We hire out sack-handling equipment to mills and chemical packers, and our own fitters run and repair it.
We need a column-mounted pneumatic manipulator that grips paper sacks by suction, so that one person can palletise them without lifting. We take 150 a year.

1. Lift sacks of up to 40 kg, with a top face of at least 570 × 360 mm. Weights change from batch to batch.
2. Put the suction face anywhere from 1,100 to 2,000 mm from the column's axis, at any height from 150 to 1,250 mm above the floor.
3. Work all round the column, turning on in one direction without being unwound. Some halls have a pillar in reach that the arm must be kept off.
4. Need no more than 50 N of hand force with a full sack, and stay put when let go.
5. Lift at 0.4 m/s or more.
6. Hold at least twice the rated load. A hanging sack must not be releasable by mistake.
7. If a sack tears off, the head must rise no faster than 0.9 m/s. In a power cut the sack must stay on for five minutes, so that it can be set down.
8. Stand under a 4,200 mm ceiling and weigh under 500 kg, for our trucks.
9. Fit our floors: four M20 anchors on a 700 mm square. The turning part must also fit our existing columns: flange 1,315 mm up, four 18 mm holes on a 200 mm circle, 120.6 mm centre opening.
10. Run on dry air at 7 to 8 bar through G1/2, and on 400 V three-phase at a 1.5 kW rating.
11. Work two shifts in dusty halls. Wearing parts should be catalogue items that we can change on site.

The maker should be a general machine builder with casting, forging, moulding, machining, sheet metal, tube work, welding, heat treatment and coating in house or close by.

---

**What the arm has to carry**

The sack is 40 kg, and I allow 18 kg for wrist and head: 58 × 9.81 = 569 N at the wrist. At the longest radius the arm gives, 2.56 m, that is 1.46 kN m about the column. With the arms' own weight I design for 2 kN m. I also allow a 250 N shove at the grips.

**One pressure at every radius**

A single boom raised by a cylinder is the simplest layout. But 40 kg needs 432 N m at 1,100 mm and 785 N m at 2,000 mm, so one air pressure balances it at one radius only. Balancing the sack by a weight fails too: 335 mm behind the shoulder it would take 40 × 2,000 / 335 = 239 kg, which breaks the 500 kg limit, and an empty head would fly up.

I choose a pantograph. The upper arm is 1,500 mm and the forearm 1,650 mm, both divided at 0.14 of their length. Shoulder, roller and wrist stay in line, and the wrist copies the roller 7.14 times larger. The rollers run on level tracks in a carriage. Raising the carriage lifts the sack; rolling along the tracks changes only reach. A lever with 220 mm arms and two guide links of the same length keep the carriage level.

The arms' own weight doesn't all act at the wrist, so it would pull the rollers along. Twenty steel discs, about 59 kg, sit 335 mm behind the shoulder against that.

**Lift cylinder**

The cylinder pulls the lever's tail down, so its rod can't buckle. With a 125 mm bore and 28 mm rod it gives 1,166 N per bar. The empty arm takes 1.5 bar and 40 kg takes 3.7 bar; a limiter stops at 4.2 bar, or 4.9 kN. A 100 mm bore would need 6.8 bar for the same pull, too near a 7 bar line.

The head moves 6.1 to 6.7 times as far as the piston within the asked heights. At 3.7 bar (4,314 N) the balance at the head therefore runs from 649 to 710 N, about 30 N either side of its middle. A nearly straight lever keeps it that close.

At 80 mm/s the piston gives 0.49 m/s at the head or more. That takes 56 l/min at 3.7 bar, or 263 l/min of free air.

**A sack that tears off**

The pull left over is (3.7 − 1.5) × 1,166 = 2.6 kN. Compressed air would only act as a spring against it, so a hydraulic damper shares the cylinder's two pins. It is rated 5 kN at 115 mm/s, which is under 0.8 m/s at the head. A spring-applied brake then grips a sector on the lever: 2 × 0.35 × 8,000 N × 0.17 m is over 900 N m, or more than 570 N at the head against 392 N.

**Turning without winding up**

The spindle runs in two opposed 70 × 100 × 20 taper roller bearings, 113 mm apart at their middles. 2 kN m puts 18 kN on each, under a quarter of the usual static rating. Air and mains pass a rotary union with slip ring below the spindle. A disc brake holds 2 × 0.35 × 1,500 N × 0.148 m = 155 N m when the operator lets go. A stop screwed to the disc can be turned over to block about 50 degrees for a pillar.

The column is 152.4 × 4.76 mm tube. Beside the 50 mm holes for its supply lines a section modulus of about 57,000 mm³ is left, so it sees 35 MPa.

**Arms and pivots**

The arms are S355 box tube with 2.1 mm walls, and 9.5 mm in the upper arm's tail. The forearm is weakest beside its second pivot's 50 mm hole, where about 6,900 mm³ is left. Even if it lay level, 569 N × 1,419 mm would give about 117 MPa. The fatigue life of its welds is still to be worked out.

Plain bushes would be cheaper to fit, but dust and two shifts favour sealed ball bearings at the arm pivots. The parts list must still call for 2RS seals on them. Caps on the ground pins clamp their inner rings. Rubber buffers in the two elbow forks end folding and stretching before the tubes meet.

**Holding paper**

The head is a welded oval with a soft skirt, 514 × 324 mm over its lip. Within the wall's outline it has 69,400 mm², so twice the load needs 785 N / 0.0694 m² = 11.3 kPa. The relief valve opens at 22 kPa. Paper leaks, so I use a 1.5 kW side-channel blower for its flow, behind a dust filter. An ejector alone would draw on the works' air all day, so it is only the standby.

The wrist hangs plumb on a pin and swings 55 degrees each side of the forearm's line between stops, which protects the hose. A ball below lets the head tilt, and a swivel lets it turn.

Both levers at the grips must be squeezed to give an order. A release passes only once the lift pressure has fallen below 1.8 bar for a second, which means, for a sack over about 5.5 kg, that something else carries the weight.

**Making 150 a year**

That number suits laser-cut plate, sawn tube and turned bosses, welded and painted. Castings would need patterns for many different shapes. Most plates are therefore flat profiles, and bearing seats are bored after welding. Cabinets are folded sheet. Only the skirt and bellows need moulds.

**Hoses and lines**

The 50 mm suction hose hangs beside the arms. Pilot lines run in an 18 mm conduit, clipped along the arms, with an easy bend round a drum on the forearm. The post above its bulkhead is a 6 litre air reservoir.

**Assembly and service**

The column is anchored first, then the slew unit is bolted on. Lever, carriage, linkage and forearm follow, on their pins and studs. Cylinder, damper, counterweight and cabinets come next, and the head last. Two screws free the fork's covers. The cylinder comes off by its two pins, and the doors lift off their hinges, the switch cabinet's once its loom and earth lead are undone.

**Check against the brief**

- 40 kg: met by calculation, 3.7 of 4.2 bar. A preselector on the forearm sets the weight.
- Sack size: met, with 28 mm to spare each end and 18 mm each side.
- Reach: met. The worst inner radius is 964 mm, the worst outer one 2,200 mm, at 1,250 mm height. The face travels from the floor to about 1,440 mm.
- All-round turning: met by the rotary union and slip ring. One stop blocks only about 50 degrees, so a wall would need more. Its holes are 30 degrees apart, so it can sit 15 off a pillar and leave 10 on one side: 190 mm at 1,100 mm radius, where half a sack takes 285 mm. Missed there until a second stop is added; how wide are your pillars?
- 50 N by hand, and staying put: to be tested. Imbalance may take 30 N and leaves 20 N for friction. Lift and slew have brakes, but reach has none and relies on balance and friction; if it drifts, it needs one too.
- 0.4 m/s: met by calculation, 0.49 m/s at the slowest height.
- Twice the load: 3.9 times at 22 kPa on a tight sack; leaky paper is to be tested.
- Release by mistake: missed for sacks under about 5.5 kg, and when the lift rests on its lower travel stops, as the pressure is then low with the sack still hanging. Otherwise the pressure check blocks it; to be tested. A load-sensing valve in the wrist must also block release while more than the head's own weight hangs there; its setting is to be tested with the lightest sack.
- Torn sack: met by the damper's rating, under 0.8 m/s.
- Power cut: missed for twice the load, even while the works' air lasts. A 4 kJ buffer at 10 W gives 400 s, and the ejector holds a 40 kg sack that leaks up to 25 m³/h, but only just: 6 kPa × 0.0694 m² = 416 N, which misses the 785 N of twice the load. There is no vacuum reservoir, so a cut that also stops the compressor drops the sack: missed there. A battery inverter must keep the blower running for the five minutes, which takes 1.5 kW × 300 s = 450 kJ at the motor's shaft plus the losses of motor and inverter, and a larger air reservoir must let the lift still come down. Its volume and the added mass are to be worked out. If air alone fails, the sack stays on but the lift locks until air returns.
- Ceiling: met, about 3,800 mm over the raised elbow's conduit.
- Mass: estimated at 430 kg without the inverter and the larger reservoir, 424 kg of it parts and about 6 kg hoses and lines. That leaves 70 kg for the two; to be weighed with both.
- Floor, flange, air and 400 V: met, with 25 mm holes on a 700 mm square, a flange at 1,315 mm with four 18 mm holes on 200 mm, a 120 mm pilot for the 120.6 mm opening, and G1/2. The 1.5 kW is the blower's rating; the 30 W control supply and the charging of the inverter's battery come on top, so it is missed if your 1.5 kW covers the whole machine. Does it? Then the blower must be smaller.
- Dust and repairs: bearings, seals, valves and filters are catalogue items. Missed for wearing parts made to drawing, such as the skirt, bellows, roller tracks and the ball's retainer. Would you accept these as stocked spares? Life is to be tested.

Two trade-offs remain. Near the floor the elbow buffer cuts the outer radius to about 2,290 mm at 150 mm height. At the wrist's lower stop the suction hose bends tightly, on an estimated 90 mm radius, and I want that tested first. If it kinks, the notch for the wrist's stop pin must be narrowed.

The model below still lacks the inverter, the larger reservoir, the wrist's load valve and the second slew stop. I won't release it until all four are in, the parts list calls for the 2RS seals, the fatigue life of the forearm's welds is worked out and you have answered about the pillars, the mains and the spares, as a no on the spares would change the head and the carriage.

design.py (build123d, millimetres) builds the pieces and their assembly, and ends with product, the parts list, where each made piece names the folder of its shop programs. Its other words: bodies: what moves as one, the first standing still; joins: how the copies of a body hold; joints: a tree, each at 0 in the pose drawn; holds_by: the pair that keeps a setting, or hand, or load; flexible: thin and springy; stops: copies that meet at the end of a range; loops: pins that close a linkage; cables: drawn only; order: each copy with the way it comes from, and how far; show: about six seconds of the product at work; stands: false if it is held, hung or bolted down; mounted: what a wall, door or bench holds; set: formed after fitting; slack: loose by nature, but captive; prop: only held or worked on; carries: the load of its use; yearly: how many are made in a year; spec: the ratings, loads, sizes and flows of such a product; drives: what moves each axis; tools: tool points with their payload. Part 1 of 5:

FILE: design.py
"""Column-mounted pneumatic sack manipulator, 40 kg: a pantograph balancer with a suction head."""

import math
from collections import namedtuple
from contextlib import contextmanager

from build123d import *


# Stock sheet and plate
SHEET, SKIN, T2, T3, T5, T6, T8, T10, T13, T16, T19 = 1.21, 1.52, 2.28, 3.04, 4.76, 6.35, 7.94, 9.53, 12.7, 15.88, 19.05
PITCH = {4: 0.7, 5: 0.8, 6: 1, 8: 1.25, 10: 1.5, 12: 1.75, 16: 2, 20: 2.5}  # ISO metric coarse
CLEAR = {4: 4.5, 5: 5.5, 6: 6.6, 8: 9, 10: 11, 12: 13, 16: 18, 20: 21}
G18, G14, G38, G12, G34, G114 = (9.73, 0.907), (13.16, 1.337), (16.66, 1.337), (20.96, 1.814), (26.44, 1.814), (41.91, 2.309)  # ISO 228 pipe threads: diameter, pitch
M20_FINE, M22_FINE = (20, 1.5), (22, 1)

BASE_TURN, SHOULDER_RISE, FOREARM_FALL, WRIST_LEAN, HEAD_TURN = 21.5, 6.7, 56.6, 8, 36

# Column
BASE_W, ANCHOR_PITCH, ANCHOR_HOLE = 800, 700, 25
GROUT_HOLE, GROUT_HOLE_AT = 16, (-125, -290)
COLUMN_D, COLUMN_WALL, POST_WALL = 152.4, 4.76, 6.35
FLANGE_Z, FLANGE_D, FLANGE_PCD = 1315, 240, 200
COLUMN_L = FLANGE_Z - T19 - T16
GUSSET_H, GUSSET_REACH, GUSSET_EYE = 240, 275, (98, 222)
INLET_Z, MAINS_Z, INLET_TURN, INLET_THREAD, INLET_L = 1085, 1015, 50, (20, 1), 26
DRAW_HOLE, INLET_COVER_L, INLET_COVER_FOLD, INLET_COVER_EDGE, INLET_COVER_PITCH = 50, 150, 40, 12, 110
INLET_COVER_Z = (INLET_Z + MAINS_Z) / 2

# Slew unit, heights above the flange
HOUSING_D, HOUSING_COLLAR, HOUSING_PILOT, HOUSING_FOOT, HOUSING_TOP = 114, 132, 120, -6, 157
PIVOT_D, TAPER_OD, TAPER_W, SEAL_D, SEAL_W = 70, 100, 20, 80, 10
TAPER_LOW, TAPER_HIGH, SPINDLE_END, SPINDLE_NUT_Z = 30, 123, -25, -19
SPINDLE_BORE, UNION_PCD, UNION_DROP, UNION_L, UNION_PIN_R, UNION_PIN_D = 34.5, 110, 30, 100, 26, 5
DISC_Z, DISC_D, DISC_PILOT, DISC_PCD, STOP_PCD, STOP_TURN = 142, 325, 108, 120, 236, -30
FOOT_Z, STOP_RELIEF, STOP_L, STOP_CORE, STOP_SLEEVE = 170, (1, 4.15), 20, 16, (26, 17)

# Brake calipers, about the middle of their pads, with x toward the disc's centre. Springs apply them and air lets them off
Caliper = namedtuple("Caliper", "width height back throat chin nose pad stud stud_l actuator_w actuator_l screw pitch newtons gap")
SLEW_CALIPER = Caliper(76.2, 57.15, -45, -23, 14, 66, 26, 10, 25, 75.5, 69, 6, 56.5, 1500, 0.2)  # ISO 21287 face, bore 63
LIFT_CALIPER = Caliper(95.25, 63.5, -49, -24, 24, 47, 40, 16, 33, 95.5, 108, 8, 72, 8000, 0.3)  # ISO 21287 face, bore 80
PAD_R, PAD_T, PAD_LIFT = 148, 12.6, 1
SET_PAD_T = 11.6  # screwed in or out to its caliper's gap, and locked
CALIPER_TOP = FOOT_Z - DISC_Z - T6 / 2
CALIPER_SLOT, CALIPER_CORNER = (-16, 12), 8.5
CALIPER_NOSE_SCREWS, CALIPER_BACK_SCREWS = [(54, -22), (54, 22)], [(-32, -26), (32, -26)]
SECTOR_Y, SECTOR_R, SECTOR_HALF, SECTOR_TURN, LIFT_BRAKE_X, KEY_HOLE = 64, 194, 41, -109.5, 10, 40
SECTOR_TRACK_R, SECTOR_COLLAR = 148, (63.5, 5)  # where the faced track starts; diameter and width of the hub's collar

# Turret
POST_D, POST_Z, FLOOR_Z, BULKHEAD_Z = 133.35, FLANGE_Z + FOOT_Z + T19, 2100, 1572
POST_EXITS, POST_PORTS, POST_DRAIN = [(235, 1545), (110, 1545)], [(255, 2062), (305, 2062), (90, 2001)], (20, 1592)  # turn, height
POST_ACCESS, POST_ACCESS_D = (50, 1540), 50  # to lead the two lines from the spindle into their glands
SHOULDER_Z, LINK_RISE = 2570, 230
CHEEK_Y, CHEEK_R, COVER_Y, COVER_DEPTH, COVER_PLAY = 118, 73, 153, 37, 0.4
CHEEK_WINDOW = (140, 64)  # between the pivots, under the cover
LIFT_BRAKE_Z = FLOOR_Z + T19 - LIFT_CALIPER.back
TRAVEL_STOP_X, TRAVEL_STOP_L, TRAVEL_STOP_HEAD, TRAVEL_STOP_PAD = -58, 160, 13, (30, 8)  # run down here; raised on site, they keep the head up to 150 off the floor

# Pantograph: shoulder, roller and wrist stay in line, as both arms are divided alike
UPPER_L, FOREARM_L, SHARE = 1500, 1650, 0.14
UPPER_SHORT, FOREARM_SHORT = UPPER_L * SHARE, FOREARM_L * SHARE
LOWER_L = UPPER_L - UPPER_SHORT
LINK_L, TAIL_L = 220, 240
TAIL_CRANK = 5
UPPER_BOX, TAIL_BOX, LOWER_BOX, FOREARM_BOX, ARM_WALL = (88.9, 63.5), (76.2, 63.5), (44.45, 50.8), (63.5, 50.8), 2.1
TAIL_WALL = 9.525
UPPER_START, UPPER_END, UPPER_MITRE, TAIL_END = 32, 1402, 50, -380
LOWER_START, LOWER_END, FOREARM_START, FOREARM_END, PACKER_L = 27, 1160, -36, 1300, 130
FOLD_LEAST, FOLD_MOST = 45, 140  # between upper arm and forearm, where the forearm meets an elbow buffer
ELBOW_BUFFER, INNER_BUFFER_AT, OUTER_BUFFER_AT = (50, 20, 10, 28), 88, -68  # diameter, height, stud and its length; along the forearm from each pin
WEIGHT_X, WEIGHT_D, WEIGHT_T, WEIGHT_COUNT, WEIGHT_SLEEVE_D, WEIGHT_SLEEVE_L = -335, 139, 25.4, 10, 38.1, 80
WEIGHT_SLEEVE_BORE, WEIGHT_ROD_L = 22.225, 650

# Pivots
BALL_BEARINGS = {"6004": (20, 42, 12, 27), "6005": (25, 47, 12, 32), "6204": (20, 47, 14, 28.6)}  # bore, outside, width, inner ring
PIN_D, SHAFT_D, BEARING_W, SHIM_T, SLIP, GRIP = 20, 25, 12, 2, 0.01, 0.02
PIN_SHORT = 1  # so that the caps clamp the stack; shims are picked, and cheek spacers faced, to suit each welded fork
FORK_GAP, WIDE_BOSS_L, BOSS_D, BOSS_HOLE, HUB_D, HUB_HOLE = 63.5, 86, 49.8, 50, 60.325, 60.6
BOSS_BORE, HUB_BORE = 34.925, 41.275
PIN_TUBE, HUB_TUBE, SHAFT_TUBE, SPACER_LEAD = (31.75, 20.2), (38.1, 25.35), (31.75, 25.35), 1.5  # stock tubes: outside, bore
BOSS_L = FORK_GAP - 2 * SHIM_T
FOURTH_Y = WIDE_BOSS_L / 2 + SHIM_T
ROLLER_Y, ROLLER_D, ROLLER_W = FOURTH_Y + T10 + SHIM_T, 47, 14
PLATE_Y, LINK_Y, LINK_EYE, LINK_CAP_L = 82, 98, 32, 7
LINK_FACE = LINK_Y + T16
LINK_SEAT = LINK_FACE - BEARING_W
TRAVEL_STOPS = [(TRAVEL_STOP_X, side * (PLATE_Y + T13 / 2)) for side in (1, -1)]

# Carriage, about its lower pin with x toward the load
PLATE_LOW, PLATE_HEEL, CARRIAGE_FLOOR_ENDS = -61, -176, (-119, 124)  # the heel lands on the travel stop
PLATE_OUTLINE = [(PLATE_HEEL, PLATE_LOW), (128, PLATE_LOW), (178, -12), (178, 85), (16, 382), (-52, 382), (-108, 80), (-119, -14), (PLATE_HEEL, -38)]
BRIDGE_AT, BRIDGE_W, BRIDGE_PITCH = (-19, 365), 63.5, 38
ROLLER_DROP, ROLLER_BACK, ROLLER_FRONT, BUFFER_L = 15, -85, 145, 10
TRACK_L, TRACK_W, TRACK_T, TRACK_SCREWS, TRACK_SCREW_Y = 266, 25.4, 12.4, (-60, 25, 110), 76
TRACK_TOP = -ROLLER_DROP - ROLLER_D / 2
KEEPER_LOW = -ROLLER_DROP + ROLLER_D / 2 + 0.5
KEEPER_ENDS = (ROLLER_BACK - ROLLER_D / 2 - BUFFER_L, ROLLER_FRONT + ROLLER_D / 2 + BUFFER_L)
BUFFER_DROP = KEEPER_LOW + T19 / 2 + ROLLER_DROP

# Lift cylinder, lengths from its foot pin
CYLINDER_FOOT, CYLINDER_SHORTEST = (190, 1550), 615
BORE, BARREL_D, BARREL_L, PISTON_T, ROD_D, ROD_THREAD, ROD_END_L = 125, 133.35, 335, 36, 28, (20, 1.5), 24
END_PLATE_Z, END_PLATE_W, TIE_PITCH, BASE_BAND, HEAD_BAND, SPIGOT_L = 136, 140, 112, 25, 35, 10
TIE_L, HEAD_GROOVE = 445, (-7, -2.85, BORE - 5)  # from, to, root
PISTON_GROOVES = ((3.5, 13.5, BORE - 3), (17, 27.5, BORE - 15))  # guide ring, seal
PISTON_BOSS_D, PISTON_BOSS_H, TOMMY_D = 56, 1.5, 6
BASE_FLOOR, BUMPER, BUMPER_GIVE, PISTON_SPARE = 8, (60, 92), 5, 3  # the piston ends on the bumper below, and short of the head above
BARREL_LEAD, WIPER_D, WIPER_T, BLOCKING_L, BLOCKING_PILOT = (127.2, 2.5), 38, 6, 58, (26, 28)
BAR_EMPTY, BAR_LOADED, BAR_LIMIT = 1.5, 3.7, 4.2  # balance of the empty head and of 40 kg, and the limiter's setting
BARREL_Z = END_PLATE_Z + T13 + BASE_BAND
STROKE = BARREL_L - 2 * SPIGOT_L - PISTON_T
EYE_W, EYE_DROP, EYE_RISE, PORT_Z, PORT_R, PORT_TURN = 57.15, 47, 29.2, 17, 42, -90
ROD_L = CYLINDER_SHORTEST - EYE_DROP - (BARREL_Z + SPIGOT_L + PISTON_T)

# Overspeed damper, on the cylinder's two pins and behind it
DAMPER_Y, DAMPER_D, DAMPER_L, DAMPER_ROD_D, DAMPER_ROD_L, DAMPER_STROKE = 90, 32, 560, 14, 390, 300
EYE_BALL, EYE_BALL_W, EYE_RING, EYE_RING_W = 29, 16, 46, 12  # ISO 12240-1 ball eyes for a pin of 20
LUG_Y, DAMPER_CAP_Y = FORK_GAP / 2 + T10, DAMPER_Y + EYE_BALL_W / 2

# Cabinets, about the middle of their backs
CABINET_DEPTH, DOOR_DEPTH, DOOR_GAP, PANEL_LIFT, GROMMET_HOLE, GLAND_HOLE = 163, 15, 2.6, 10, 25, 20.2
LIP, GASKET_INSET, GASKET_W, GASKET_T, KEEPER = 14, 5.5, 6, 3.5, (8.5, 30)
VALVE_GLAND_DEPTH, SWITCH_GLAND_DEPTH = 33, 95
VALVE_BOX, SWITCH_BOX = (325, 425), (380, 370)
RAIL_SECTION, RAIL_L = (22.225, 25.4), 110
VALVE_BOX_AT, SWITCH_BOX_AT = (12.5, -POST_D / 2 - RAIL_SECTION[0], 1799), (-265, 315, 1753)
VALVE_BOX_SCREWS = [(x - VALVE_BOX_AT[0], y) for y in (-85, 95) for x in (-40, 40)]
SWITCH_BOX_SCREWS = [(x, y) for y in (-150, 150) for x in (-150, 150)]
VALVE_BOX_TOP, VALVE_BOX_BOTTOM, SWITCH_BOX_BOTTOM = (-104, 0, 34, 68, 104), (-104, -18, 18), (135, 95, 55)
RELIEF_AT, RELIEF_BODY, RELIEF_OUT, RELIEF_SCREWS, RELIEF_FILTER = (-102, 156), (52, 64, 60), 32, [(-17, 18), (17, 18)], (60, 150)  # behind the valve cabinet
SILENCER_AT, SILENCER, SILENCER_STEM, SILENCER_HOLE = (-62, 100), (42, 70), 14, 21.5  # across and out from the back; diameter, length
VALVE_LOCK, SWITCH_LOCK, HINGE_PITCH, HINGE_D, HINGE_L, HINGE_OUT = (-97, 4), (-155, -23), 260, 12, 30, 6.5
BUTTONS = [(x, y) for y in (-37, -120) for x in (-75, -7, 61)]
LOOM_CLIP_AT, DOOR_CLIP_AT, LOOM_ARCH = (156, -10), (95, 31), (100, 64)  # the arch between the clips: its centre's height and its radius
LEGEND, LEGEND_T = (30, 52), 1.5
EARTH_Y, EARTH_DEPTH, EARTH_DOOR_X = -135, 125, 140  # studs on the hinge side of cabinet and door
BOND_Y, BOND_XS = -85, (95, 155)  # studs on the cabinet's back and on the carrier
ISOLATOR_AT, PANEL_HOLE = (-7, 38), 22.5  # IEC 60947-5-1 panel hole
VALVES = {  # place on the panel; width, height and depth of the body. 12 mm ports face each other 60 apart or more, for their fittings
    "Filter regulator": ((-104, -140), (50, 50, 55)), "Non-return valve": ((-104, -26), (26, 55, 36)), "Shut-off valve": ((-104, 83), (40, 40, 44)),
    "Manifold": ((0, 135), (36, 50, 32)), "Stop valve": ((0, 55), (44, 36, 34)), "Precision regulator": ((0, -15), (46, 46, 46)),
    "Anti-release valve": ((0, -68), (22, 30, 30)), "Brake valve": ((0, -135), (56, 36, 34)),
    "Relay valve": ((104, 135), (50, 56, 60)), "Pressure limiter": ((104, 52), (36, 36, 36)),
    "Shuttle valve": ((104, -15), (30, 30, 28)), "Grip logic": ((104, -135), (50, 70, 50))}
SWITCHGEAR = {
    "Terminal block": ((60, -95), (100, 45, 42)), "Contactor": ((60, 75), (45, 77, 86)),
    "Overload relay": ((60, -15), (45, 60, 70)), "Power supply": ((-92, 70), (94, 130, 110)), "Stop relay": ((-90, -60), (23, 90, 80))}

# Vacuum unit on the far side of the post
STRUT_BOX, STRUT_WALL, STRUT_ENDS, STRUT_ZS = (50.8, 31.75), 2.4, (-218, 50), (1695, 1945)
CARRIER_Y, CARRIER_REAR, CARRIER_Z, CARRIER_BEND = POST_D / 2 + STRUT_BOX[0], 200, 1580, 6.35
CARRIER_FAR = SWITCH_BOX_AT[1] + SWITCH_BOX[0] / 2 - 10
CARRIER_WINDOWS = [((140, 130, 12), (-138, 1858)), ((54, 42, 4), (-155, CARRIER_Z)),  # size and corner, x and z: for the lines to the shelf, and to the switch cabinet
                   ((130, 140, 20), (85, 1815)), ((380, 190, 20), (CARRIER_REAR, CARRIER_Z))]  # behind and under the blower's foot
CABINET_WINDOW = (260, 250, 20)  # behind the switch cabinet
SHELF_Z = STRUT_ZS[1] + STRUT_BOX[1] / 2
SHELF_OUTLINE = [(-258, 75), (100, 75), (100, 245), (162, 325), (162, 351), (40, 422), (-150, 386), (-258, 250)]
SHELF_WINDOWS = [((176, 40, 12), (-150, 148)), ((70, 76, 20), (-198, 226)), ((84, 84, 30), (64, 338)), ((56, 76, 16), (-32, 338))]
BLOWER_AT, BLOWER_PORT, BLOWER_SCREWS = (62, 310, 1590), (66, -84), [(x, z) for z in (135, 315) for x in (-112, 112)]
BLOWER_FOOT_T, BLOWER_INLET_Z, BLOWER_INLET = 8, 305, (BLOWER_AT[0] - BLOWER_PORT[0], BLOWER_AT[1] + BLOWER_PORT[1])
FILTER_AT, FILTER_D, FILTER_PCD = (68, 338), 130, 152
FILTER_BANDS, FILTER_NECK_DROP, PIPE_D, PIPE_BEND, PIPE_LEGS = (85, 370, 405), 16, 56, 40, (44, 66)  # legs: of the inlet and of the outlet
FILTER_INLET_L, FILTER_INLET_Z, FILTER_INLET_SCREWS = 208, 34, [(158, -40), (158, 40)]
VACUUM_VALVE_BODY, VACUUM_VALVE_PORT, VACUUM_VALVE_SCREWS, SPIGOT_TOP = (180, 58, 60), 58, [(-68, -42), (-2, 42)], 95
VACUUM_VALVE_AT = (BLOWER_INLET[0] - VACUUM_VALVE_PORT, BLOWER_INLET[1])
VACUUM_VALVE_TOP = (BLOWER_INLET[0] - 2 * VACUUM_VALVE_PORT, BLOWER_INLET[1])
EJECTOR, EJECTOR_AT, EJECTOR_SCREWS = (120, 40, 36), (30, 34), [(-48, 0), (48, 0)]  # on the vacuum valve's near side
COUPLING_CLIP_AT, COUPLING = (-83, CARRIER_Y, 1784), (18, 70)  # in the stop valve's cable: diameter, length
HOSE_D, HOSE_BORE, CUFF_L, HOSE_CLIP_REACH, CONDUIT_D = 58, 50, 23, 42, 18

# Fittings along the arms, from each arm's pivot
UPPER_CLIPS, FOREARM_TOP_CLIPS, FOREARM_SIDE_CLIPS, CLIP_REACH = (440, 700, 1035, 1190, 1370), (85, 315), (550, 770, 985), 19
SIDE_RUN, RIVET_D, RIVET_HOLE = 12, 4.8, 4.9
DRUM_AT, DRUM_D, DRUM_L, HANGER_AT, SADDLE_HEEL = (400, -5), 95, 45, (500, 56), (495, 10)
SADDLE_RIVETS = [(457, 17), (477, 2)]  # they hold the plate for welding
SENSOR_AT, PRESELECTOR_AT, DIAL_X, DIAL_D, DIAL_SCREWS = (1220, -12), (1440, -12), 30, 100, [(-27, -27), (-27, 27)]
SENSOR_SCREWS, PRESELECTOR_SCREWS, PRESELECTOR_H = [(-16, 12), (16, 12)], [(-100, 12), (100, 12)], 40
LID_SCREWS = [(x, y) for x in (-106, 106) for y in (-27, 27)]
LOOM_D, LOOM_REACH = 11, 13  # three 4 mm tubes in a sleeve, on the outside of the far blade

# Wrist
WRIST_L, WRIST_D, WRIST_WALL, WRIST_TOP, WRIST_PIN_D, WRIST_SLEEVE_D = 342, 57.15, 3.2, 55, 12, 18.9
WRIST_THREAD, WRIST_THREAD_L, COLLAR_L, BALL_R, BALL_TOP, BALL_LOW = (56, 1.5), 72, 28, 45, 32, -34
COLLAR_D, COLLAR_NECK, HOOK_D = 96, (63, 60), 6
KEY_D, KEY_L, KEY_TIP, KEY_SLOT = 6, 16, 39.5, (17, 6.35, 35)  # slot: between its centres, width, floor
DOG, DOG_SLOT = (4, 3, 16), (4, 4.2, 4)  # lock screw: its dog's diameter and length, and its own length; slot: between its centres, width, depth
WRIST_SLEEVE_L, WRIST_SLEEVE_HOLE, WRIST_SPIGOT_L, PILOT_ENTRIES, SENSING_Z = FORK_GAP - 2.4, 19, 30, (-72, -89), -55
WRIST_END = WRIST_L + 8
WRIST_SWING = 55  # either way from the forearm's line: the head hangs plumb in all of the working space, and can't kink the hose
STOP_PIN_D, STOP_PIN_L, STOP_PIN_Y, STOP_PIN_DROP = 12, 70, -30, 19  # ISO 8734, through the tube under its pivot and out on the far side
STOP_NOTCH_PLAY = 1  # round the stop pin, in the far blade's notch
SOCKET_D, SOCKET_PCD, SOCKET_TOP, RETAINER_TOP, SWIVEL_D, SWIVEL_BORE, SWIVEL_END = 112, 100, 7, 20, 50, 38, -139
SWIVEL_ELBOW = (8, 14)  # from its seat to its socket's axis, and on to the mouth
RETAINER_SINK, BALL_SEAL, BALL_SEAL_FLOOR = (9.2, 5.4), (78, 3), -23.2  # the screws' heads lie under the face; the O-ring is squeezed 15 to 18%, below the key's slot
SWIVEL_RINGS, SWIVEL_PORTS, RACE_Z = (-71, -85, -99), (-78, -92), -108
RACE_BORE, RACE_D, RACE_W, RACE_LANDS, RACE_WASHER = 45, 75, 16, (54.7, 68), (55, 3)  # 6009-2RS; its seals lie between the lands
CIRCLIP_T, CIRCLIP_B, CIRCLIP_LUG, CIRCLIP_GAP, CIRCLIP_GROOVE = 2.5, 6.6, 7.8, 10, (78, 2.65)  # DIN 472 for a bore of 75
SWIVEL_THREAD, RACE_FOOT = (RACE_BORE, 1.5), RACE_Z - RACE_W
SWIVEL_RELIEF = (RACE_FOOT - 4.65, RACE_FOOT - 1.5, 42.7)  # from, to and root; it ends under the washer, so the locknut clamps the inner ring
HUB_TOP, HUB_BODY_D, HUB_FLANGE_D, HUB_FLANGE_T, HUB_PCD, HUB_PILOT = -50, 114, 146, 8, 130, 90
BELLOWS_D, BELLOWS_ROOT, BELLOWS_WALL, BELLOWS_FOOT, BELLOWS_FOLDS, BELLOWS_PITCH, BELLOWS_LIP = 146, 123, 2.4, -68, 5, 16, 70.8
BELLOWS_ROOF, BELLOWS_VENT = 25.3, 3  # 5 over the retainer

# Suction head, heights from the ball's centre
HEAD_TOP, HEAD_RIM, HEAD_R, HEAD_STRAIGHT = -125, -240, 100, 190
BAND_H, BAND_GAP, BAND_SCREW, BAND_BOSS_HOLE, SKIRT_T, SKIRT_REACH, SKIRT_DROP = 35, 4, (22, 27), 9.7, 5, 62, 36
RAIL_D, RAIL_WALL, RAIL_R, RAIL_STRAIGHT = 25.4, 1.6, 172, 310
CROSS_X, GRIP_X, TRIGGER_X, TRIGGER_PITCH, GRIP_L = 146, 184, 142, 34, 126
SACK, SACK_CORNER = (520, 340, 175), 115
MESH_DROP, MESH_T, MESH_PITCH = 90, 1.9, 26
MESH_POSTS = [(u * i * MESH_PITCH, v * j * MESH_PITCH) for i, j in ((3, 0), (2, 3), (6, 2)) for u in (1, -1) for v in (1, -1)[:1 + (j > 0)]]  # eight at the rim: 94 MPa at 220 mbar

UP, DOWN = (Align.CENTER, Align.CENTER, Align.MIN), (Align.CENTER, Align.CENTER, Align.MAX)
FLIP = Rot(180, 0, 0)
NEAR, FAR, ABOVE, BELOW, FRONT, REAR = (0, -1, 0), (0, 1, 0), (0, 0, 1), (0, 0, -1), (-1, 0, 0), (1, 0, 0)


# Sketch and feature helpers

def sin(degrees):
    return math.sin(math.radians(degrees))


def cos(degrees):
    return math.cos(math.radians(degrees))


def on(point, normal):
    """The place on a face, with z along its outward normal."""
    return Plane(point, z_dir=normal).location


def radial(d, turn, z):
    """The place on the outside of a round piece that stands along z."""
    return Rot(0, 0, turn) * Pos(d / 2, 0, z) * Rot(0, 90, 0)


def ring_of(pcd, count, start=0):
    return [(pcd / 2 * cos(start + 360 * k / count), pcd / 2 * sin(start + 360 * k / count)) for k in range(count)]


def square_of(pitch):
    return ring_of(pitch * math.sqrt(2), 4, 45)


def hull(*circles):
    """The outline drawn taut round circles (x, y, radius), given anticlockwise; a radius of 0 is a corner."""
    turns = [math.degrees(math.atan2(b[1] - a[1], b[0] - a[0]) - math.acos((a[2] - b[2]) / math.dist(a[:2], b[:2])))
             for a, b in zip(circles, circles[1:] + circles[:1])]
    rim = lambda c, turn: (c[0] + c[2] * cos(turn), c[1] + c[2] * sin(turn))
    edges = []
    for k, circle in enumerate(circles):
        sweep = (turns[k] - turns[k - 1]) % 360
        if circle[2]:
            edges.append(Edge.make_three_point_arc(*(rim(circle, turns[k - 1] + sweep * f) for f in (0, 0.5, 1))))
        edges.append(Edge.make_line(rim(circle, turns[k]), rim(circles[(k + 1) % len(circles)], turns[k])))
    return Face(Wire(edges))


def section(*corners, sphere=None):
    """Half the section of a round piece through corners (diameter, z) or (diameter, z, chamfer). Neighbours that lie on the sphere of that radius are joined along it."""
    given, points = [Vector(c[0] / 2, 0, c[1]) for c in corners], []
    for k, (corner, point) in enumerate(zip(corners, given)):
        ways = [(given[j % len(given)] - point).normalized() for j in (k - 1, k + 1)]
        points += [point + way * corner[2] for way in ways] if len(corner) > 2 else [point]
    curved = lambda a, b: sphere and abs(a.length - sphere) + abs(b.length - sphere) < 1e-6
    return Face(Wire([Edge.make_three_point_arc(a, (a + b).normalized() * sphere, b) if curved(a, b) else Edge.make_line(a, b)
                      for a, b in zip(points, points[1:] + points[:1])]))


def on_sphere(radius, z):
    return 2 * math.sqrt(radius ** 2 - z ** 2), z


def holes(d, places, depth=None):
    """Plain holes: right through, or down from each place."""
    with Locations(*places):
        if depth:
            Cylinder(d / 2, depth, align=DOWN, mode=Mode.SUBTRACT)
        else:
            Hole(d / 2)


def tapped(d, places, depth, pitch=None):
    """Blind threads, each with its core drilled three pitches deeper."""
    pitch = pitch or PITCH[d]
    holes(d, places, depth)
    holes(round(d - pitch, 1), places, depth + 3 * pitch)


def box_tube(size, start, end, wall=ARM_WALL):
    """A length of rectangular hollow section along x."""
    with BuildPart() as tube:
        with BuildSketch(Plane.YZ.offset(start)):
            RectangleRounded(*size, 2 * wall)
            RectangleRounded(size[0] - 2 * wall, size[1] - 2 * wall, wall, mode=Mode.SUBTRACT)
        extrude(amount=end - start)
    return tube.part


def sleeve(inside, outside, length, edge=0.3):
    with BuildPart() as ring:
        revolve(section((inside, 0, edge), (outside, 0, edge), (outside, length, edge), (inside, length, edge)), Axis.Z)
    return ring.part


def u_strip(radius, leg, thickness, width):
    """A strip rolled to a U about z, with its legs toward -x; radius is the inside."""
    with BuildPart() as strip:
        extrude(hull((-leg, -radius - thickness, 0), (0, 0, radius + thickness), (-leg, radius + thickness, 0)), width)
        extrude(hull((-leg - 1, -radius, 0), (0, 0, radius), (-leg - 1, radius, 0)), width, mode=Mode.SUBTRACT)
    return strip.part


def tray(size, depth):
    """Four walls folded up from a back, at a radius of one thickness; they meet edge to edge for the corner welds."""
    with BuildPart() as folded:
        Box(size[0] - 4 * SHEET, size[1] - 4 * SHEET, SHEET, align=UP)
        for turn, across, along in ((0, *size), (90, *size[::-1]), (180, *size), (270, *size[::-1])):
            side = Plane.XZ.rotated((0, 0, turn))
            with BuildSketch(side):
                with Locations((across / 2 - 2 * SHEET, 2 * SHEET)):
                    Circle(2 * SHEET)
                    Circle(SHEET, mode=Mode.SUBTRACT)
                    Rectangle(10, 10, align=(Align.MIN, Align.MAX), mode=Mode.INTERSECT)
            extrude(amount=along / 2 - 2 * SHEET, both=True)
            with BuildSketch(side):
                with Locations((across / 2, 2 * SHEET)):
                    Rectangle(SHEET, depth - 2 * SHEET, align=(Align.MAX, Align.MIN))
            extrude(amount=along / 2 - SHEET - 0.1, both=True)
    return folded.part


def oval(*corners):
    """A section (radius, z) carried round the head's oval."""
    with BuildPart() as swept:
        for turn in (0, 180):
            face = Rot(0, 0, turn) * Pos(HEAD_STRAIGHT / 2, 0, 0) * Rot(0, 0, -90) * section(*((2 * r, z) for r, z in corners))
            revolve(face, Axis((cos(turn) * HEAD_STRAIGHT / 2, 0, 0), (0, 0, 1)), 180)
            extrude(face, HEAD_STRAIGHT, dir=(-cos(turn), 0, 0))
    return swept.part


# Column

def make_base_plate():
    with BuildPart() as plate:
        with BuildSketch():
            RectangleRounded(BASE_W, BASE_W, 8)
        extrude(amount=T16)
        holes(ANCHOR_HOLE, square_of(ANCHOR_PITCH))
        holes(GROUT_HOLE, [GROUT_HOLE_AT])
        holes(COLUMN_D - 2 * COLUMN_WALL - 8, [(0, 0)])  # drains the column
    return plate.part


def inlet_cover_screws(radius, z=0):
    return [radial(2 * radius, side * INLET_COVER_FOLD, z + end * INLET_COVER_PITCH / 2) for side in (1, -1) for end in (1, -1)]


def make_column_tube():
    with BuildPart() as tube:
        Cylinder(COLUMN_D / 2, COLUMN_L, align=UP)
        Hole(COLUMN_D / 2 - COLUMN_WALL)
        holes(DRAW_HOLE, [radial(COLUMN_D, 0, z - T16) for z in (INLET_Z, MAINS_Z)], 20)  # the union's two lines are drawn out here
        holes(5, inlet_cover_screws(COLUMN_D / 2, INLET_COVER_Z - T16), 12)
    return tube.part


def make_inlet_cover():
    """Folded twice to lie on the column, about whose axis it stands; it carries the air inlet and the mains gland."""
    r, fold = COLUMN_D / 2, INLET_COVER_FOLD
    def side(inset, way):
        corner, end = (r + inset) * math.tan(math.radians(fold / 2)), Vector(r + inset, way * INLET_COVER_EDGE).rotate(Axis.Z, way * fold)
        return [(r + inset, way * corner), (end.X, end.Y)][::way]
    with BuildPart() as cover:
        with BuildSketch() as plan:
            Polygon(*side(T3, -1), *side(T3, 1), *side(0, 1)[::-1], *side(0, -1)[::-1], align=None)
            for inset in (T3, 0):
                fillet([v for v in plan.vertices() if abs(v.X - r - inset) < 0.01], T3 + inset)
        extrude(amount=INLET_COVER_L / 2, both=True)
        holes(GLAND_HOLE, [radial(COLUMN_D + 2 * T3, 0, z - INLET_COVER_Z) for z in (INLET_Z, MAINS_Z)], T3)
        holes(CLEAR[5], inlet_cover_screws(r + T3), T3)
    return cover.part


def make_gusset():
    with BuildPart() as gusset:
        with BuildSketch():
            Polygon((COLUMN_D / 2, 110), (165, 0), (GUSSET_REACH, 0), (115, GUSSET_H), (COLUMN_D / 2, GUSSET_H), align=None)
        extrude(amount=T8)
    return gusset.part


def make_chain_gusset():
    with BuildPart() as gusset:
        add(make_gusset())
        holes(14, [GUSSET_EYE])
    return gusset.part


def flange(thickness, play):
    with BuildPart() as ring:
        Cylinder(FLANGE_D / 2, thickness, align=UP)
        Hole((HOUSING_PILOT + play) / 2)
        holes(CLEAR[16], ring_of(FLANGE_PCD, 4, 45))
    return ring.part


def make_column_flange():
    return flange(T19, 0.6)


# Slew unit

def make_housing_flange():
    return flange(T16, 0.4)


def make_slew_housing():
    seat = TAPER_OD - GRIP
    with BuildPart() as housing:
        revolve(section((seat, HOUSING_FOOT, 0.8), (HOUSING_PILOT, HOUSING_FOOT, 0.8), (HOUSING_PILOT, T16), (HOUSING_COLLAR, T16),
                        (HOUSING_COLLAR, T16 + 5), (HOUSING_D, T16 + 28), (HOUSING_D, DISC_Z - 28), (HOUSING_COLLAR, DISC_Z - 12),
                        (HOUSING_COLLAR, DISC_Z, 0.5), (DISC_PILOT, DISC_Z), (DISC_PILOT, HOUSING_TOP, 0.8), (seat, HOUSING_TOP, 0.8),
                        (seat, TAPER_HIGH), (92, TAPER_HIGH), (92, TAPER_LOW), (seat, TAPER_LOW)), Axis.Z)
        tapped(6, [(x, y, DISC_Z) for x, y in ring_of(DISC_PCD, 6, 30)], 10)
        tapped(5, [on((x, y, HOUSING_FOOT), (0, 0, -1)) for x, y in [*ring_of(UNION_PCD, 2, 90), (UNION_PCD / 2, 0)]], 9)  # the union's screws and the earth screw
    return housing.part


def make_spindle():
    shoulder, top = TAPER_HIGH + TAPER_W, FOOT_Z + T19 + 6
    with BuildPart() as spindle:
        revolve(section((SPINDLE_BORE, SPINDLE_END, 1), (PIVOT_D, SPINDLE_END, 1.5), (PIVOT_D, -3), (PIVOT_D - 3, -3), (PIVOT_D - 3, 2),
                        (PIVOT_D, 2), (PIVOT_D, shoulder), (SEAL_D, shoulder, 1.5), (SEAL_D, FOOT_Z - 7), (100, FOOT_Z - 7, 0.5),
                        (100, FOOT_Z, 0.5), (SEAL_D, FOOT_Z), (SEAL_D, top, 1), (SPINDLE_BORE, top, 1.5)), Axis.Z)
        holes(UNION_PIN_D + 0.1, [on((UNION_PIN_R, 0, SPINDLE_END), (0, 0, -1))], 11)  # takes the union's driving pin
    return spindle.part


def make_seal_sleeve():
    return sleeve(PIVOT_D + 0.05, SEAL_D, TAPER_LOW - TAPER_W - SPINDLE_NUT_Z - 12, 0.8)


def make_brake_disc():
    with BuildPart() as disc:
        Cylinder(DISC_D / 2, T6, align=UP)
        Hole(DISC_PILOT / 2 + 0.2)
        holes(CLEAR[6], ring_of(DISC_PCD, 6, 30))
        holes(CLEAR[10], ring_of(STOP_PCD, 12))
    return disc.part


def make_slew_stop():
    """Parked under the disc it leaves the slew endless. Turned over, it passes under the turret's foot, and its sleeve meets a flank of the caliper after 309 degrees."""
    (low, high), neck = STOP_RELIEF, -STOP_SLEEVE[1]
    with BuildPart() as stop:
        revolve(section((0, -STOP_L), (22, -STOP_L, 1.5), (22, neck), (STOP_CORE, neck), (STOP_CORE, 0, 0.5), (10, 0), (10, low), (8, low), (8, high), (10, high),
                        (10, 13, 1), (0, 13)), Axis.Z)
    return stop.part


def caliper(size):  # milled from bar, where a larger series would be cast
    low, (chin, roof) = CALIPER_TOP - size.height, CALIPER_SLOT
    with BuildPart() as body:
        with BuildSketch(Plane.XZ) as side:
            Polygon((size.back, low), (size.chin, low), (size.chin, chin), (size.throat, chin), (size.throat, roof),
                    (size.nose, roof), (size.nose, CALIPER_TOP), (size.back, CALIPER_TOP), align=None)
            fillet([v for v in side.vertices() if abs(v.X - size.throat) < 0.01], CALIPER_CORNER)
        extrude(amount=size.width / 2, both=True)
        holes(size.pad + 0.5, [(0, 0, CALIPER_TOP)], 14)
        holes(size.stud, [(0, 0, chin)], size.height)
        holes(size.screw, [(x, y, CALIPER_TOP) for x, y in square_of(size.pitch) if x > 0], 14)
        tapped(size.screw, [(x, y, CALIPER_TOP) for x, y in square_of(size.pitch) if x < 0], 16)
    return body.part


def make_caliper_body():
    with BuildPart() as body:
        add(caliper(SLEW_CALIPER))
        holes(8, [(x, y, CALIPER_TOP) for x, y in CALIPER_NOSE_SCREWS], 14)
    return body.part


def make_lift_caliper():
    with BuildPart() as body:
        add(caliper(LIFT_CALIPER))
        tapped(10, [on((LIFT_CALIPER.back, y, z), (-1, 0, 0)) for y, z in CALIPER_BACK_SCREWS], 24)
    return body.part


# Turret

def make_turret_foot():
    tail, nose = CYLINDER_FOOT[0] + 25, CALIPER_NOSE_SCREWS[0][0] - PAD_R - 2
    with BuildPart() as foot:
        extrude(hull((tail, -37, 15), (tail, 37, 15), (0, 0, 80), (nose, 26, 12), (nose, -26, 12), (0, 0, 80)), T19)
        Hole(SEAL_D / 2 + 0.2)
        holes(CLEAR[8], [(x - PAD_R, y) for x, y in CALIPER_NOSE_SCREWS])
    return foot.part


def make_post():
    """Above its bulkhead the post is the air reservoir: 6 litres."""
    with BuildPart() as post:
        Cylinder(POST_D / 2, FLOOR_Z - POST_Z, align=UP)
        Hole(POST_D / 2 - POST_WALL)
        holes(M20_FINE[0], [radial(POST_D, turn, z - POST_Z) for turn, z in POST_EXITS], 12)
        holes(G38[0], [radial(POST_D, turn, z - POST_Z) for turn, z in POST_PORTS], 12)
        holes(G14[0], [radial(POST_D, POST_DRAIN[0], POST_DRAIN[1] - POST_Z)], 12)
        holes(POST_ACCESS_D, [radial(POST_D, POST_ACCESS[0], POST_ACCESS[1] - POST_Z)], 20)
    return post.part


def make_bulkhead():
    with BuildPart() as disc:
        Cylinder(POST_D / 2 - POST_WALL - 0.2, T6, align=UP)
    return disc.part


def lift_caliper_screws():
    return [(LIFT_BRAKE_X + y, SECTOR_Y - z) for y, z in CALIPER_BACK_SCREWS]


def make_fork_floor():
    with BuildPart() as floor:
        Box(2 * CHEEK_R, 2 * COVER_Y, T19, align=UP)
        holes(CLEAR[10], lift_caliper_screws())
        holes(16, TRAVEL_STOPS)
        tapped(6, [on((0, side * COVER_Y, T19 / 2), (0, side, 0)) for side in (1, -1)], 12)
    return floor.part


def make_fork_cheek():
    low = FLOOR_Z + T19 - SHOULDER_Z
    with BuildPart() as cheek:
        extrude(hull((low, -CHEEK_R, 0), (0, 0, CHEEK_R), (low, CHEEK_R, 0)), T13)
        holes(SHAFT_D, [(0, 0), (-LINK_RISE, 0)])
        with BuildSketch():
            with Locations((-LINK_RISE / 2, 0)):
                SlotOverall(*CHEEK_WINDOW)
        extrude(amount=T13, mode=Mode.SUBTRACT)
        holes(KEY_HOLE, [(LIFT_BRAKE_Z - SHOULDER_Z, LIFT_BRAKE_X)])  # under the cover, for key and socket on the lift brake's set pad
    return cheek.part


def make_cover_rim():
    return u_strip(CHEEK_R + COVER_PLAY, SHOULDER_Z - FLOOR_Z, SKIN, COVER_DEPTH)


def make_cover_face():
    low, r = FLOOR_Z - SHOULDER_Z, CHEEK_R + COVER_PLAY + SKIN
    with BuildPart() as face:
        extrude(hull((low, -r, 0), (0, 0, r), (low, r, 0)), SKIN)
        holes(CLEAR[6], [(low + T19 / 2, 0)])
    return face.part


def make_cylinder_lug():
    low = POST_Z - CYLINDER_FOOT[1]
    with BuildPart() as lug:
        extrude(hull((-35, low, 0), (35, low, 0), (0, 0, 28)), T10)
        Hole(PIN_D / 2)
    return lug.part


# Pivots

def pin(d, length, screw):
    """A ground pin, tapped at both ends for the screws that clamp its stack."""
    with BuildPart() as part:
        revolve(section((0, -length / 2), (d - SLIP, -length / 2, 0.8), (d - SLIP, length / 2, 0.8), (0, length / 2)), Axis.Z)
        tapped(screw, [on((0, 0, side * length / 2), (0, 0, side)) for side in (1, -1)], 2 * screw)
    return part.part


def make_pivot_pin():
    """Goes through the cylinder's eye, and on through the damper's."""
    return pin(PIN_D, LUG_Y + DAMPER_CAP_Y - PIN_SHORT, 8)


def make_elbow_pin():
    return pin(PIN_D, FORK_GAP + 2 * T5 - PIN_SHORT, 8)


def make_long_pin():
    return pin(PIN_D, 2 * (FOURTH_Y + T10) - PIN_SHORT, 8)


def make_roller_shaft():
    return pin(PIN_D, 2 * (ROLLER_Y + ROLLER_W) - PIN_SHORT, 8)


def make_fork_shaft():
    return pin(SHAFT_D, 2 * (CHEEK_Y + T13) - PIN_SHORT, 10)


def make_wrist_pin():
    """As long as the fork is wide: its caps tighten on its own ends, and the blades don't pinch the bushes."""
    return pin(WRIST_PIN_D - 0.02, FORK_GAP + 2 * T10, 6)


def boss(outside, length, bearing, bore, depth=BEARING_W):
    """A tube with a seat and a shoulder for a ball bearing at each end."""
    seat, end = BALL_BEARINGS[bearing][1] - GRIP, length / 2
    with BuildPart() as part:
        revolve(section((seat, -end, 0.5), (outside, -end, 0.5), (outside, end, 0.5), (seat, end, 0.5), (seat, end - depth),
                        (bore, end - depth), (bore, depth - end), (seat, depth - end)), Axis.Z)
    return part.part


def make_pivot_boss():
    return boss(BOSS_D, BOSS_L, "6004", BOSS_BORE)


def make_wide_boss():
    return boss(BOSS_D, WIDE_BOSS_L, "6004", BOSS_BORE)


def make_shoulder_boss():
    return boss(HUB_D, WIDE_BOSS_L, "6005", HUB_BORE)


def make_lever_hub():
    """Two bearings at each end: it takes 13 kN with the rated load at the top. The brake's sector is clamped against its collar for welding."""
    (d, width), face = SECTOR_COLLAR, SECTOR_Y - T10 / 2
    with BuildPart() as hub:
        add(boss(HUB_D, 2 * LINK_FACE, "6005", HUB_BORE, 2 * BEARING_W))
        revolve(section((HUB_D, face - width), (d, face - width), (d, face), (HUB_D, face)), Axis.Z)
    return hub.part


def spacer(tube, bearing, length):
    """Between two inner rings. It lies in its boss 1.6 off the axis, and its lead-in lifts it onto the pin."""
    (outside, bore), ring = tube, BALL_BEARINGS[bearing][3]
    with BuildPart() as part:
        revolve(section((bore, 0, SPACER_LEAD), (ring, 0), (ring, 1), (outside, 1, 0.5), (outside, length - 1, 0.5), (ring, length - 1), (ring, length),
                        (bore, length, SPACER_LEAD)), Axis.Z)
    return part.part


def make_pivot_spacer():
    return spacer(PIN_TUBE, "6004", BOSS_L - 2 * BEARING_W)


def make_wide_spacer():
    return spacer(PIN_TUBE, "6004", WIDE_BOSS_L - 2 * BEARING_W)


def make_damper_spacer():
    return spacer(PIN_TUBE, "6004", DAMPER_CAP_Y - EYE_BALL_W - LUG_Y)


def make_shoulder_spacer():
    return spacer(HUB_TUBE, "6005", WIDE_BOSS_L - 2 * BEARING_W)


def make_hub_spacer():
    return spacer(HUB_TUBE, "6005", 2 * (LINK_SEAT - BEARING_W))


def make_link_spacer():
    return spacer(HUB_TUBE, "6005", LINK_SEAT - WIDE_BOSS_L / 2)


def make_cheek_spacer():
    return sleeve(*SHAFT_TUBE[::-1], CHEEK_Y - LINK_FACE, 0.6)


def cap(d, screw, thickness=T3):
    with BuildPart() as disc:
        Cylinder(d / 2, thickness, align=UP)
        Hole(CLEAR[screw] / 2)
    return disc.part


def make_pin_cap():
    return cap(26, 8)


def make_thick_cap():
    """On the cylinder's pins, where it clamps the damper's ball."""
    return cap(26, 8, T6)


def make_wrist_cap():
    return cap(20, 6)


def make_shaft_cap():
    return cap(36, 10)


def make_link_stud():
    """Carries a link's bearing on the side of the carriage."""
    collar = LINK_SEAT - PLATE_Y - T13
    with BuildPart() as stud:
        revolve(section((12.2, 0, 0.3), (31, 0, 0.3), (31, collar), (SHAFT_D - SLIP, collar), (SHAFT_D - SLIP, collar + BEARING_W - 0.3, 0.5),
                        (12.2, collar + BEARING_W - 0.3, 0.3)), Axis.Z)
    return stud.part


def make_link_cap():
    with BuildPart() as part:
        revolve(section((CLEAR[12], 0), (31, 0, 0.3), (31, 2), (50, 2), (50, LINK_CAP_L, 0.8), (CLEAR[12], LINK_CAP_L)), Axis.Z)
    return part.part


# Lever and links

def bearing_seat(bearing, x):
    """A seat from the outer face of a link, with a lip under it."""
    d = BALL_BEARINGS[bearing][1]
    holes(d - 6, [(x, 0)])
    holes(d - GRIP, [(x, 0, T16)], BEARING_W)
    with Locations((x, 0, T16)):
        Cone((d - GRIP) / 2, (d - GRIP) / 2 + 0.5, 0.5, align=DOWN, mode=Mode.SUBTRACT)


def make_guide_link():
    with BuildPart() as link:
        extrude(hull((0, 0, LINK_EYE), (LINK_L, 0, LINK_EYE)), T16)
        bearing_seat("6005", 0)
        bearing_seat("6005", LINK_L)
    return link.part


def make_lever_arm():
    with BuildPart() as arm:
        extrude(hull((0, 0, 44), (LINK_L, 0, LINK_EYE)), T16)
        Hole(HUB_HOLE / 2)
        bearing_seat("6005", LINK_L)
    return arm.part


def make_lever_tail():
    with BuildPart() as tail:
        extrude(hull((0, 0, 46), (TAIL_L, 0, 30)), T10)
        Hole(HUB_HOLE / 2)
        holes(PIN_D, [(TAIL_L, 0)])
    return tail.part


def sector_blank():
    with BuildPart() as sector:
        with BuildSketch():
            Circle(SECTOR_R)
            Polygon((-30, 0), *((300 * cos(SECTOR_HALF), side * 300 * sin(SECTOR_HALF)) for side in (-1, 1)), align=None, mode=Mode.INTERSECT)
            Circle(44)
        extrude(amount=T10)
        Hole(HUB_HOLE / 2)
    return sector.part


def make_brake_sector():
    """The pads' track is faced on both sides after welding, square to the hub's bearing seats: it takes up 0.5 degrees of weld pull, and runs true within 0.1."""
    with BuildPart() as sector:
        add(sector_blank())
        for low, high in ((0, (T10 - T6) / 2), ((T10 + T6) / 2, T10)):
            revolve(section((2 * SECTOR_TRACK_R, low), (2 * SECTOR_R + 8, low), (2 * SECTOR_R + 8, high), (2 * SECTOR_TRACK_R, high)), Axis.Z, mode=Mode.SUBTRACT)
    return sector.part


def make_fourth_link():
    with BuildPart() as link:
        extrude(hull((0, 0, 22), (FOREARM_SHORT, 0, 22)), T10)
        holes(PIN_D, [(0, 0), (FOREARM_SHORT, 0)])
    return link.part


# Carriage

def bridge_screws():
    return [(BRIDGE_AT[0] + side * BRIDGE_PITCH / 2, BRIDGE_AT[1]) for side in (1, -1)]


def make_carriage_plate():
    with BuildPart() as plate:
        with BuildSketch() as outline:
            Polygon(*PLATE_OUTLINE, align=None)
            fillet(outline.vertices(), 8)
        extrude(amount=T13)
        holes(12, [(0, 0), (0, LINK_RISE)])
        holes(CLEAR[8], bridge_screws())
    return plate.part

def make_carriage_floor():
    rear, front = CARRIAGE_FLOOR_ENDS
    with BuildPart() as floor:
        with BuildSketch():
            with Locations((rear, 0)):
                Rectangle(front - rear, 2 * PLATE_Y, align=(Align.MIN, Align.CENTER))
            with Locations((ROLLER_BACK - 3, 0)):  # the lower arm dips through this slot
                RectangleRounded(300, 70, 10, align=(Align.MIN, Align.CENTER), mode=Mode.SUBTRACT)
        extrude(amount=T10)
        holes(CLEAR[6], [(x, side * TRACK_SCREW_Y) for x in TRACK_SCREWS for side in (1, -1)])
    return floor.part


def make_carriage_bridge():
    with BuildPart() as bridge:
        Box(BRIDGE_W, T19, 2 * PLATE_Y)
        tapped(8, [on((x, 0, side * PLATE_Y), (0, 0, side)) for x in (-BRIDGE_PITCH / 2, BRIDGE_PITCH / 2) for side in (1, -1)], 16)
    return bridge.part


def make_track():
    """Symmetric about its middle screw, so that it serves on either side."""
    with BuildPart() as track:
        Box(TRACK_L, TRACK_W, TRACK_T, align=UP)
        holes(6, [(x - TRACK_SCREWS[1], TRACK_SCREW_Y - PLATE_Y + TRACK_W / 2) for x in TRACK_SCREWS])
    return track.part


def make_keeper_rail():
    length = KEEPER_ENDS[1] - KEEPER_ENDS[0]
    with BuildPart() as rail:
        Box(length, T19, TRACK_W)
        tapped(8, [on((side * length / 2, 0, 0), (side, 0, 0)) for side in (1, -1)], 17)
    return rail.part


def make_buffer_strap():
    with BuildPart() as strap:
        extrude(hull((0, 0, 12.5), (0, -BUFFER_DROP, 12.5)), T13)
        Hole(CLEAR[8] / 2)
        holes(6, [(0, -BUFFER_DROP)])
    return strap.part


# Arms: x runs along the arm from its pivot, y is up and z lies along the pins

def make_upper_tube():
    with BuildPart() as tube:
        add(box_tube(UPPER_BOX, UPPER_START, UPPER_L))
        split(bisect_by=Plane((UPPER_END, 0, 0), z_dir=(-cos(UPPER_MITRE), sin(UPPER_MITRE), 0)))
        holes(BOSS_HOLE, [(UPPER_SHORT, 0)])
        holes(RIVET_HOLE, [on((x, UPPER_BOX[0] / 2, 0), (0, 1, 0)) for x in UPPER_CLIPS], 5)
    return tube.part


def make_tail_tube():
    with BuildPart() as tube:
        add(box_tube(TAIL_BOX, TAIL_END, -UPPER_START, TAIL_WALL))
        holes(WEIGHT_SLEEVE_D + 0.4, [(WEIGHT_X, 0)])
    return tube.part


def end_plate(size, wall, thickness):
    with BuildPart() as plate:
        with BuildSketch():
            RectangleRounded(size[0] - wall, size[1] - wall, 1.5 * wall)
        extrude(amount=thickness)
    return plate.part


def make_tail_end_plate():
    return end_plate(TAIL_BOX, TAIL_WALL, T13)


def make_forearm_end_plate():
    return end_plate(FOREARM_BOX, ARM_WALL, T3)


def make_shoulder_doubler():
    with BuildPart() as plate:
        extrude(hull((-150, -22, 6), (0, 0, 46), (345, -34, 6), (400, 0, 8), (345, 34, 6), (0, 0, 46), (-150, 22, 6)), T6)
        Hole(HUB_HOLE / 2)
        holes(BOSS_HOLE + 0.2, [(UPPER_SHORT, 0)])
    return plate.part


def make_elbow_cheek():
    with BuildPart() as cheek:
        extrude(hull((0, 0, 47), (-70, 40, 4), (-250, 0, 8), (-190, -36, 4)), T5)
        Hole(PIN_D / 2)
    return cheek.part


def make_buffer_seat():  # welded into a fork, for an elbow buffer
    with BuildPart() as seat:
        Box(ELBOW_BUFFER[0], FORK_GAP, T10, align=UP)
        Hole(ELBOW_BUFFER[2] / 2)
    return seat.part


def make_weight_sleeve():
    return sleeve(WEIGHT_SLEEVE_BORE, WEIGHT_SLEEVE_D, WEIGHT_SLEEVE_L, 0.8)


def make_weight_disc():
    with BuildPart() as disc:
        revolve(section((CLEAR[20], 0), (WEIGHT_D, 0, 3), (WEIGHT_D, WEIGHT_T, 3), (CLEAR[20], WEIGHT_T)), Axis.Z)
    return disc.part


def make_lower_tube():
    return box_tube(LOWER_BOX, LOWER_START, LOWER_END)


def make_roller_eye():
    with BuildPart() as eye:
        extrude(hull((0, 0, 31), (150, -15, 4), (150, 15, 4)), T6)
        Hole(BOSS_HOLE / 2 + 0.1)
    return eye.part


def make_fork_packer():
    with BuildPart() as packer:
        with BuildSketch():
            RectangleRounded(PACKER_L, 36, 3, align=(Align.MAX, Align.CENTER))
        extrude(amount=T6)
    return packer.part


def make_lower_fork_blade():
    root, half = LOWER_END - PACKER_L - LOWER_L, LOWER_BOX[0] / 2 + 2
    with BuildPart() as blade:
        extrude(hull((root, -half, 0), (0, 0, half), (root, half, 0)), T5)
        Hole(PIN_D / 2)
    return blade.part


def make_forearm_tube():
    top, side = FOREARM_BOX[0] / 2, -FOREARM_BOX[1] / 2
    with BuildPart() as tube:
        add(box_tube(FOREARM_BOX, FOREARM_START, FOREARM_END))
        holes(BOSS_HOLE, [(0, 0), (FOREARM_SHORT, 0)])
        holes(RIVET_HOLE, [on((x, top, 0), (0, 1, 0)) for x in FOREARM_TOP_CLIPS], 5)
        holes(RIVET_HOLE, [on((x, SIDE_RUN - CLIP_REACH, side), (0, 0, -1)) for x in FOREARM_SIDE_CLIPS], 5)
        holes(RIVET_HOLE, [on((x, y, side), (0, 0, -1)) for x, y in SADDLE_RIVETS], 5)
    return tube.part


def make_wrist_fork_blade():
    root, half = FOREARM_END - PACKER_L - FOREARM_L, 24
    with BuildPart() as blade:
        extrude(hull((root, -half, 0), (0, 0, half), (root, half, 0)), T10)
        Hole(WRIST_PIN_D / 2)
        for at, screws in ((SENSOR_AT, SENSOR_SCREWS), (PRESELECTOR_AT, PRESELECTOR_SCREWS)):
            holes(5, [(at[0] + x - FOREARM_L, at[1] + y) for x, y in screws])
    return blade.part


def make_wrist_stop_blade():
    """The fork's far blade. The stop pin swings in a notch in its tip."""
    half, beyond = WRIST_SWING - math.degrees(math.asin(STOP_NOTCH_PLAY / STOP_PIN_DROP)), 2 * STOP_PIN_DROP
    with BuildPart() as blade:
        add(make_wrist_fork_blade())
        with BuildSketch():
            Polygon((0, 0), *((beyond * cos(turn), beyond * sin(turn)) for turn in (-half, 0, half)), align=None)
            Circle(STOP_PIN_DROP, mode=Mode.SUBTRACT)
            offset(amount=STOP_PIN_D / 2 + STOP_NOTCH_PLAY)
        extrude(amount=T10, mode=Mode.SUBTRACT)
        fillet(blade.edges().filter_by(Axis.Z).group_by(Axis.X)[-1], 1)
    return blade.part


def make_saddle_plate():
    with BuildPart() as plate:
        extrude(hull((*DRUM_AT, DRUM_D / 2), (*SADDLE_HEEL, 16), (*HANGER_AT, 16)), T3)
        holes(CLEAR[6], [HANGER_AT, (DRUM_AT[0], DRUM_AT[1] - 32)])  # the last vents the drum
        holes(RIVET_HOLE + 0.3, SADDLE_RIVETS)
    return plate.part


def make_conduit_drum():
    """Keeps the conduit's slack for the elbow in an easy bend."""
    d = DRUM_D - 12
    with BuildPart() as drum:
        revolve(section((d - 4, 0), (d, 0, 0.5), (d, DRUM_L - 8), (DRUM_D, DRUM_L - 8, 0.5), (DRUM_D, DRUM_L, 5), (0, DRUM_L),
                        (0, DRUM_L - 3), (d - 4, DRUM_L - 3)), Axis.Z)
    return drum.part


def make_hanger_bar():
    length = FOREARM_BOX[1] + 4
    with BuildPart() as bar:
        revolve(section((0, 0), (T19, 0, 0.5), (T19, length, 0.5), (0, length)), Axis.Z)
        tapped(6, [on((0, 0, 0), (0, 0, -1)), (0, 0, length)], 13)
    return bar.part


def dial_ticks():
    """From each tick's inner end to its outer end: every 2.5 kg to 40, over the knob's travel from BAR_EMPTY to BAR_LOADED."""
    return [[(r * cos(turn), r * sin(turn)) for r in (44 - 5 * (k % 4 == 0), 48)] for k in range(17) for turn in [-120 + 15 * k]]


def make_dial():
    with BuildPart() as dial:
        Cylinder(DIAL_D / 2, T3, align=UP)
        Hole(29)
        holes(CLEAR[4], DIAL_SCREWS)
        with BuildSketch(Plane.XY.offset(T3)):
            for (x0, y0), (x1, y1) in dial_ticks():
                with Locations(((x0 + x1) / 2, (y0 + y1) / 2)):
                    Rectangle(math.dist((x0, y0), (x1, y1)), 0.3, rotation=math.degrees(math.atan2(y1, x1)))
        extrude(amount=-0.3, mode=Mode.SUBTRACT)
    return dial.part


# Lift cylinder: single acting, with the air on the rod side

def make_cylinder_leg():
    with BuildPart() as leg:
        extrude(hull((0, 0, 33), (45, END_PLATE_Z, 0), (-45, END_PLATE_Z, 0)), T10)
        Hole(BOSS_HOLE / 2 + 0.1)
    return leg.part


def cylinder_plate(hole):
    with BuildPart() as plate:
        with BuildSketch():
            Circle(BARREL_D / 2 + 2)
            for turn in (45, 135):
                SlotCenterToCenter(TIE_PITCH * math.sqrt(2), END_PLATE_W - TIE_PITCH, rotation=turn)
        extrude(amount=T13)
        Hole(hole / 2)
        holes(CLEAR[10], square_of(TIE_PITCH))
    return plate.part


def make_cylinder_foot_plate():
    return cylinder_plate(G18[0])


def make_cylinder_top_plate():
    with BuildPart() as plate:
        add(cylinder_plate(ROD_D + 2))
        holes(WIPER_D - GRIP, [(0, 0, T13)], WIPER_T)
        with Locations((0, 0, T13)):
            Cone((WIPER_D - GRIP) / 2, (WIPER_D - GRIP) / 2 + 0.5, 0.5, align=DOWN, mode=Mode.SUBTRACT)
    return plate.part


def make_cylinder_base():
    """The bumper stands in its recess, and above its spigot."""
    top = BASE_BAND + SPIGOT_L - BUMPER_GIVE
    with BuildPart() as base:
        revolve(section((8, 0), (BARREL_D - 0.35, 0, 0.5), (BARREL_D - 0.35, BASE_BAND), (BORE - 0.2, BASE_BAND),
                        (BORE - 0.2, top, 0.5), (100, top, 0.5), (100, BASE_FLOOR), (8, BASE_FLOOR)), Axis.Z)
    return base.part


def make_barrel():
    """Both mouths lead the seals in."""
    mouth, lead = BARREL_LEAD
    with BuildPart() as barrel:
        revolve(section((mouth, 0), (BARREL_D, 0), (BARREL_D, BARREL_L), (mouth, BARREL_L), (BORE, BARREL_L - lead), (BORE, lead)), Axis.Z)
    return barrel.part
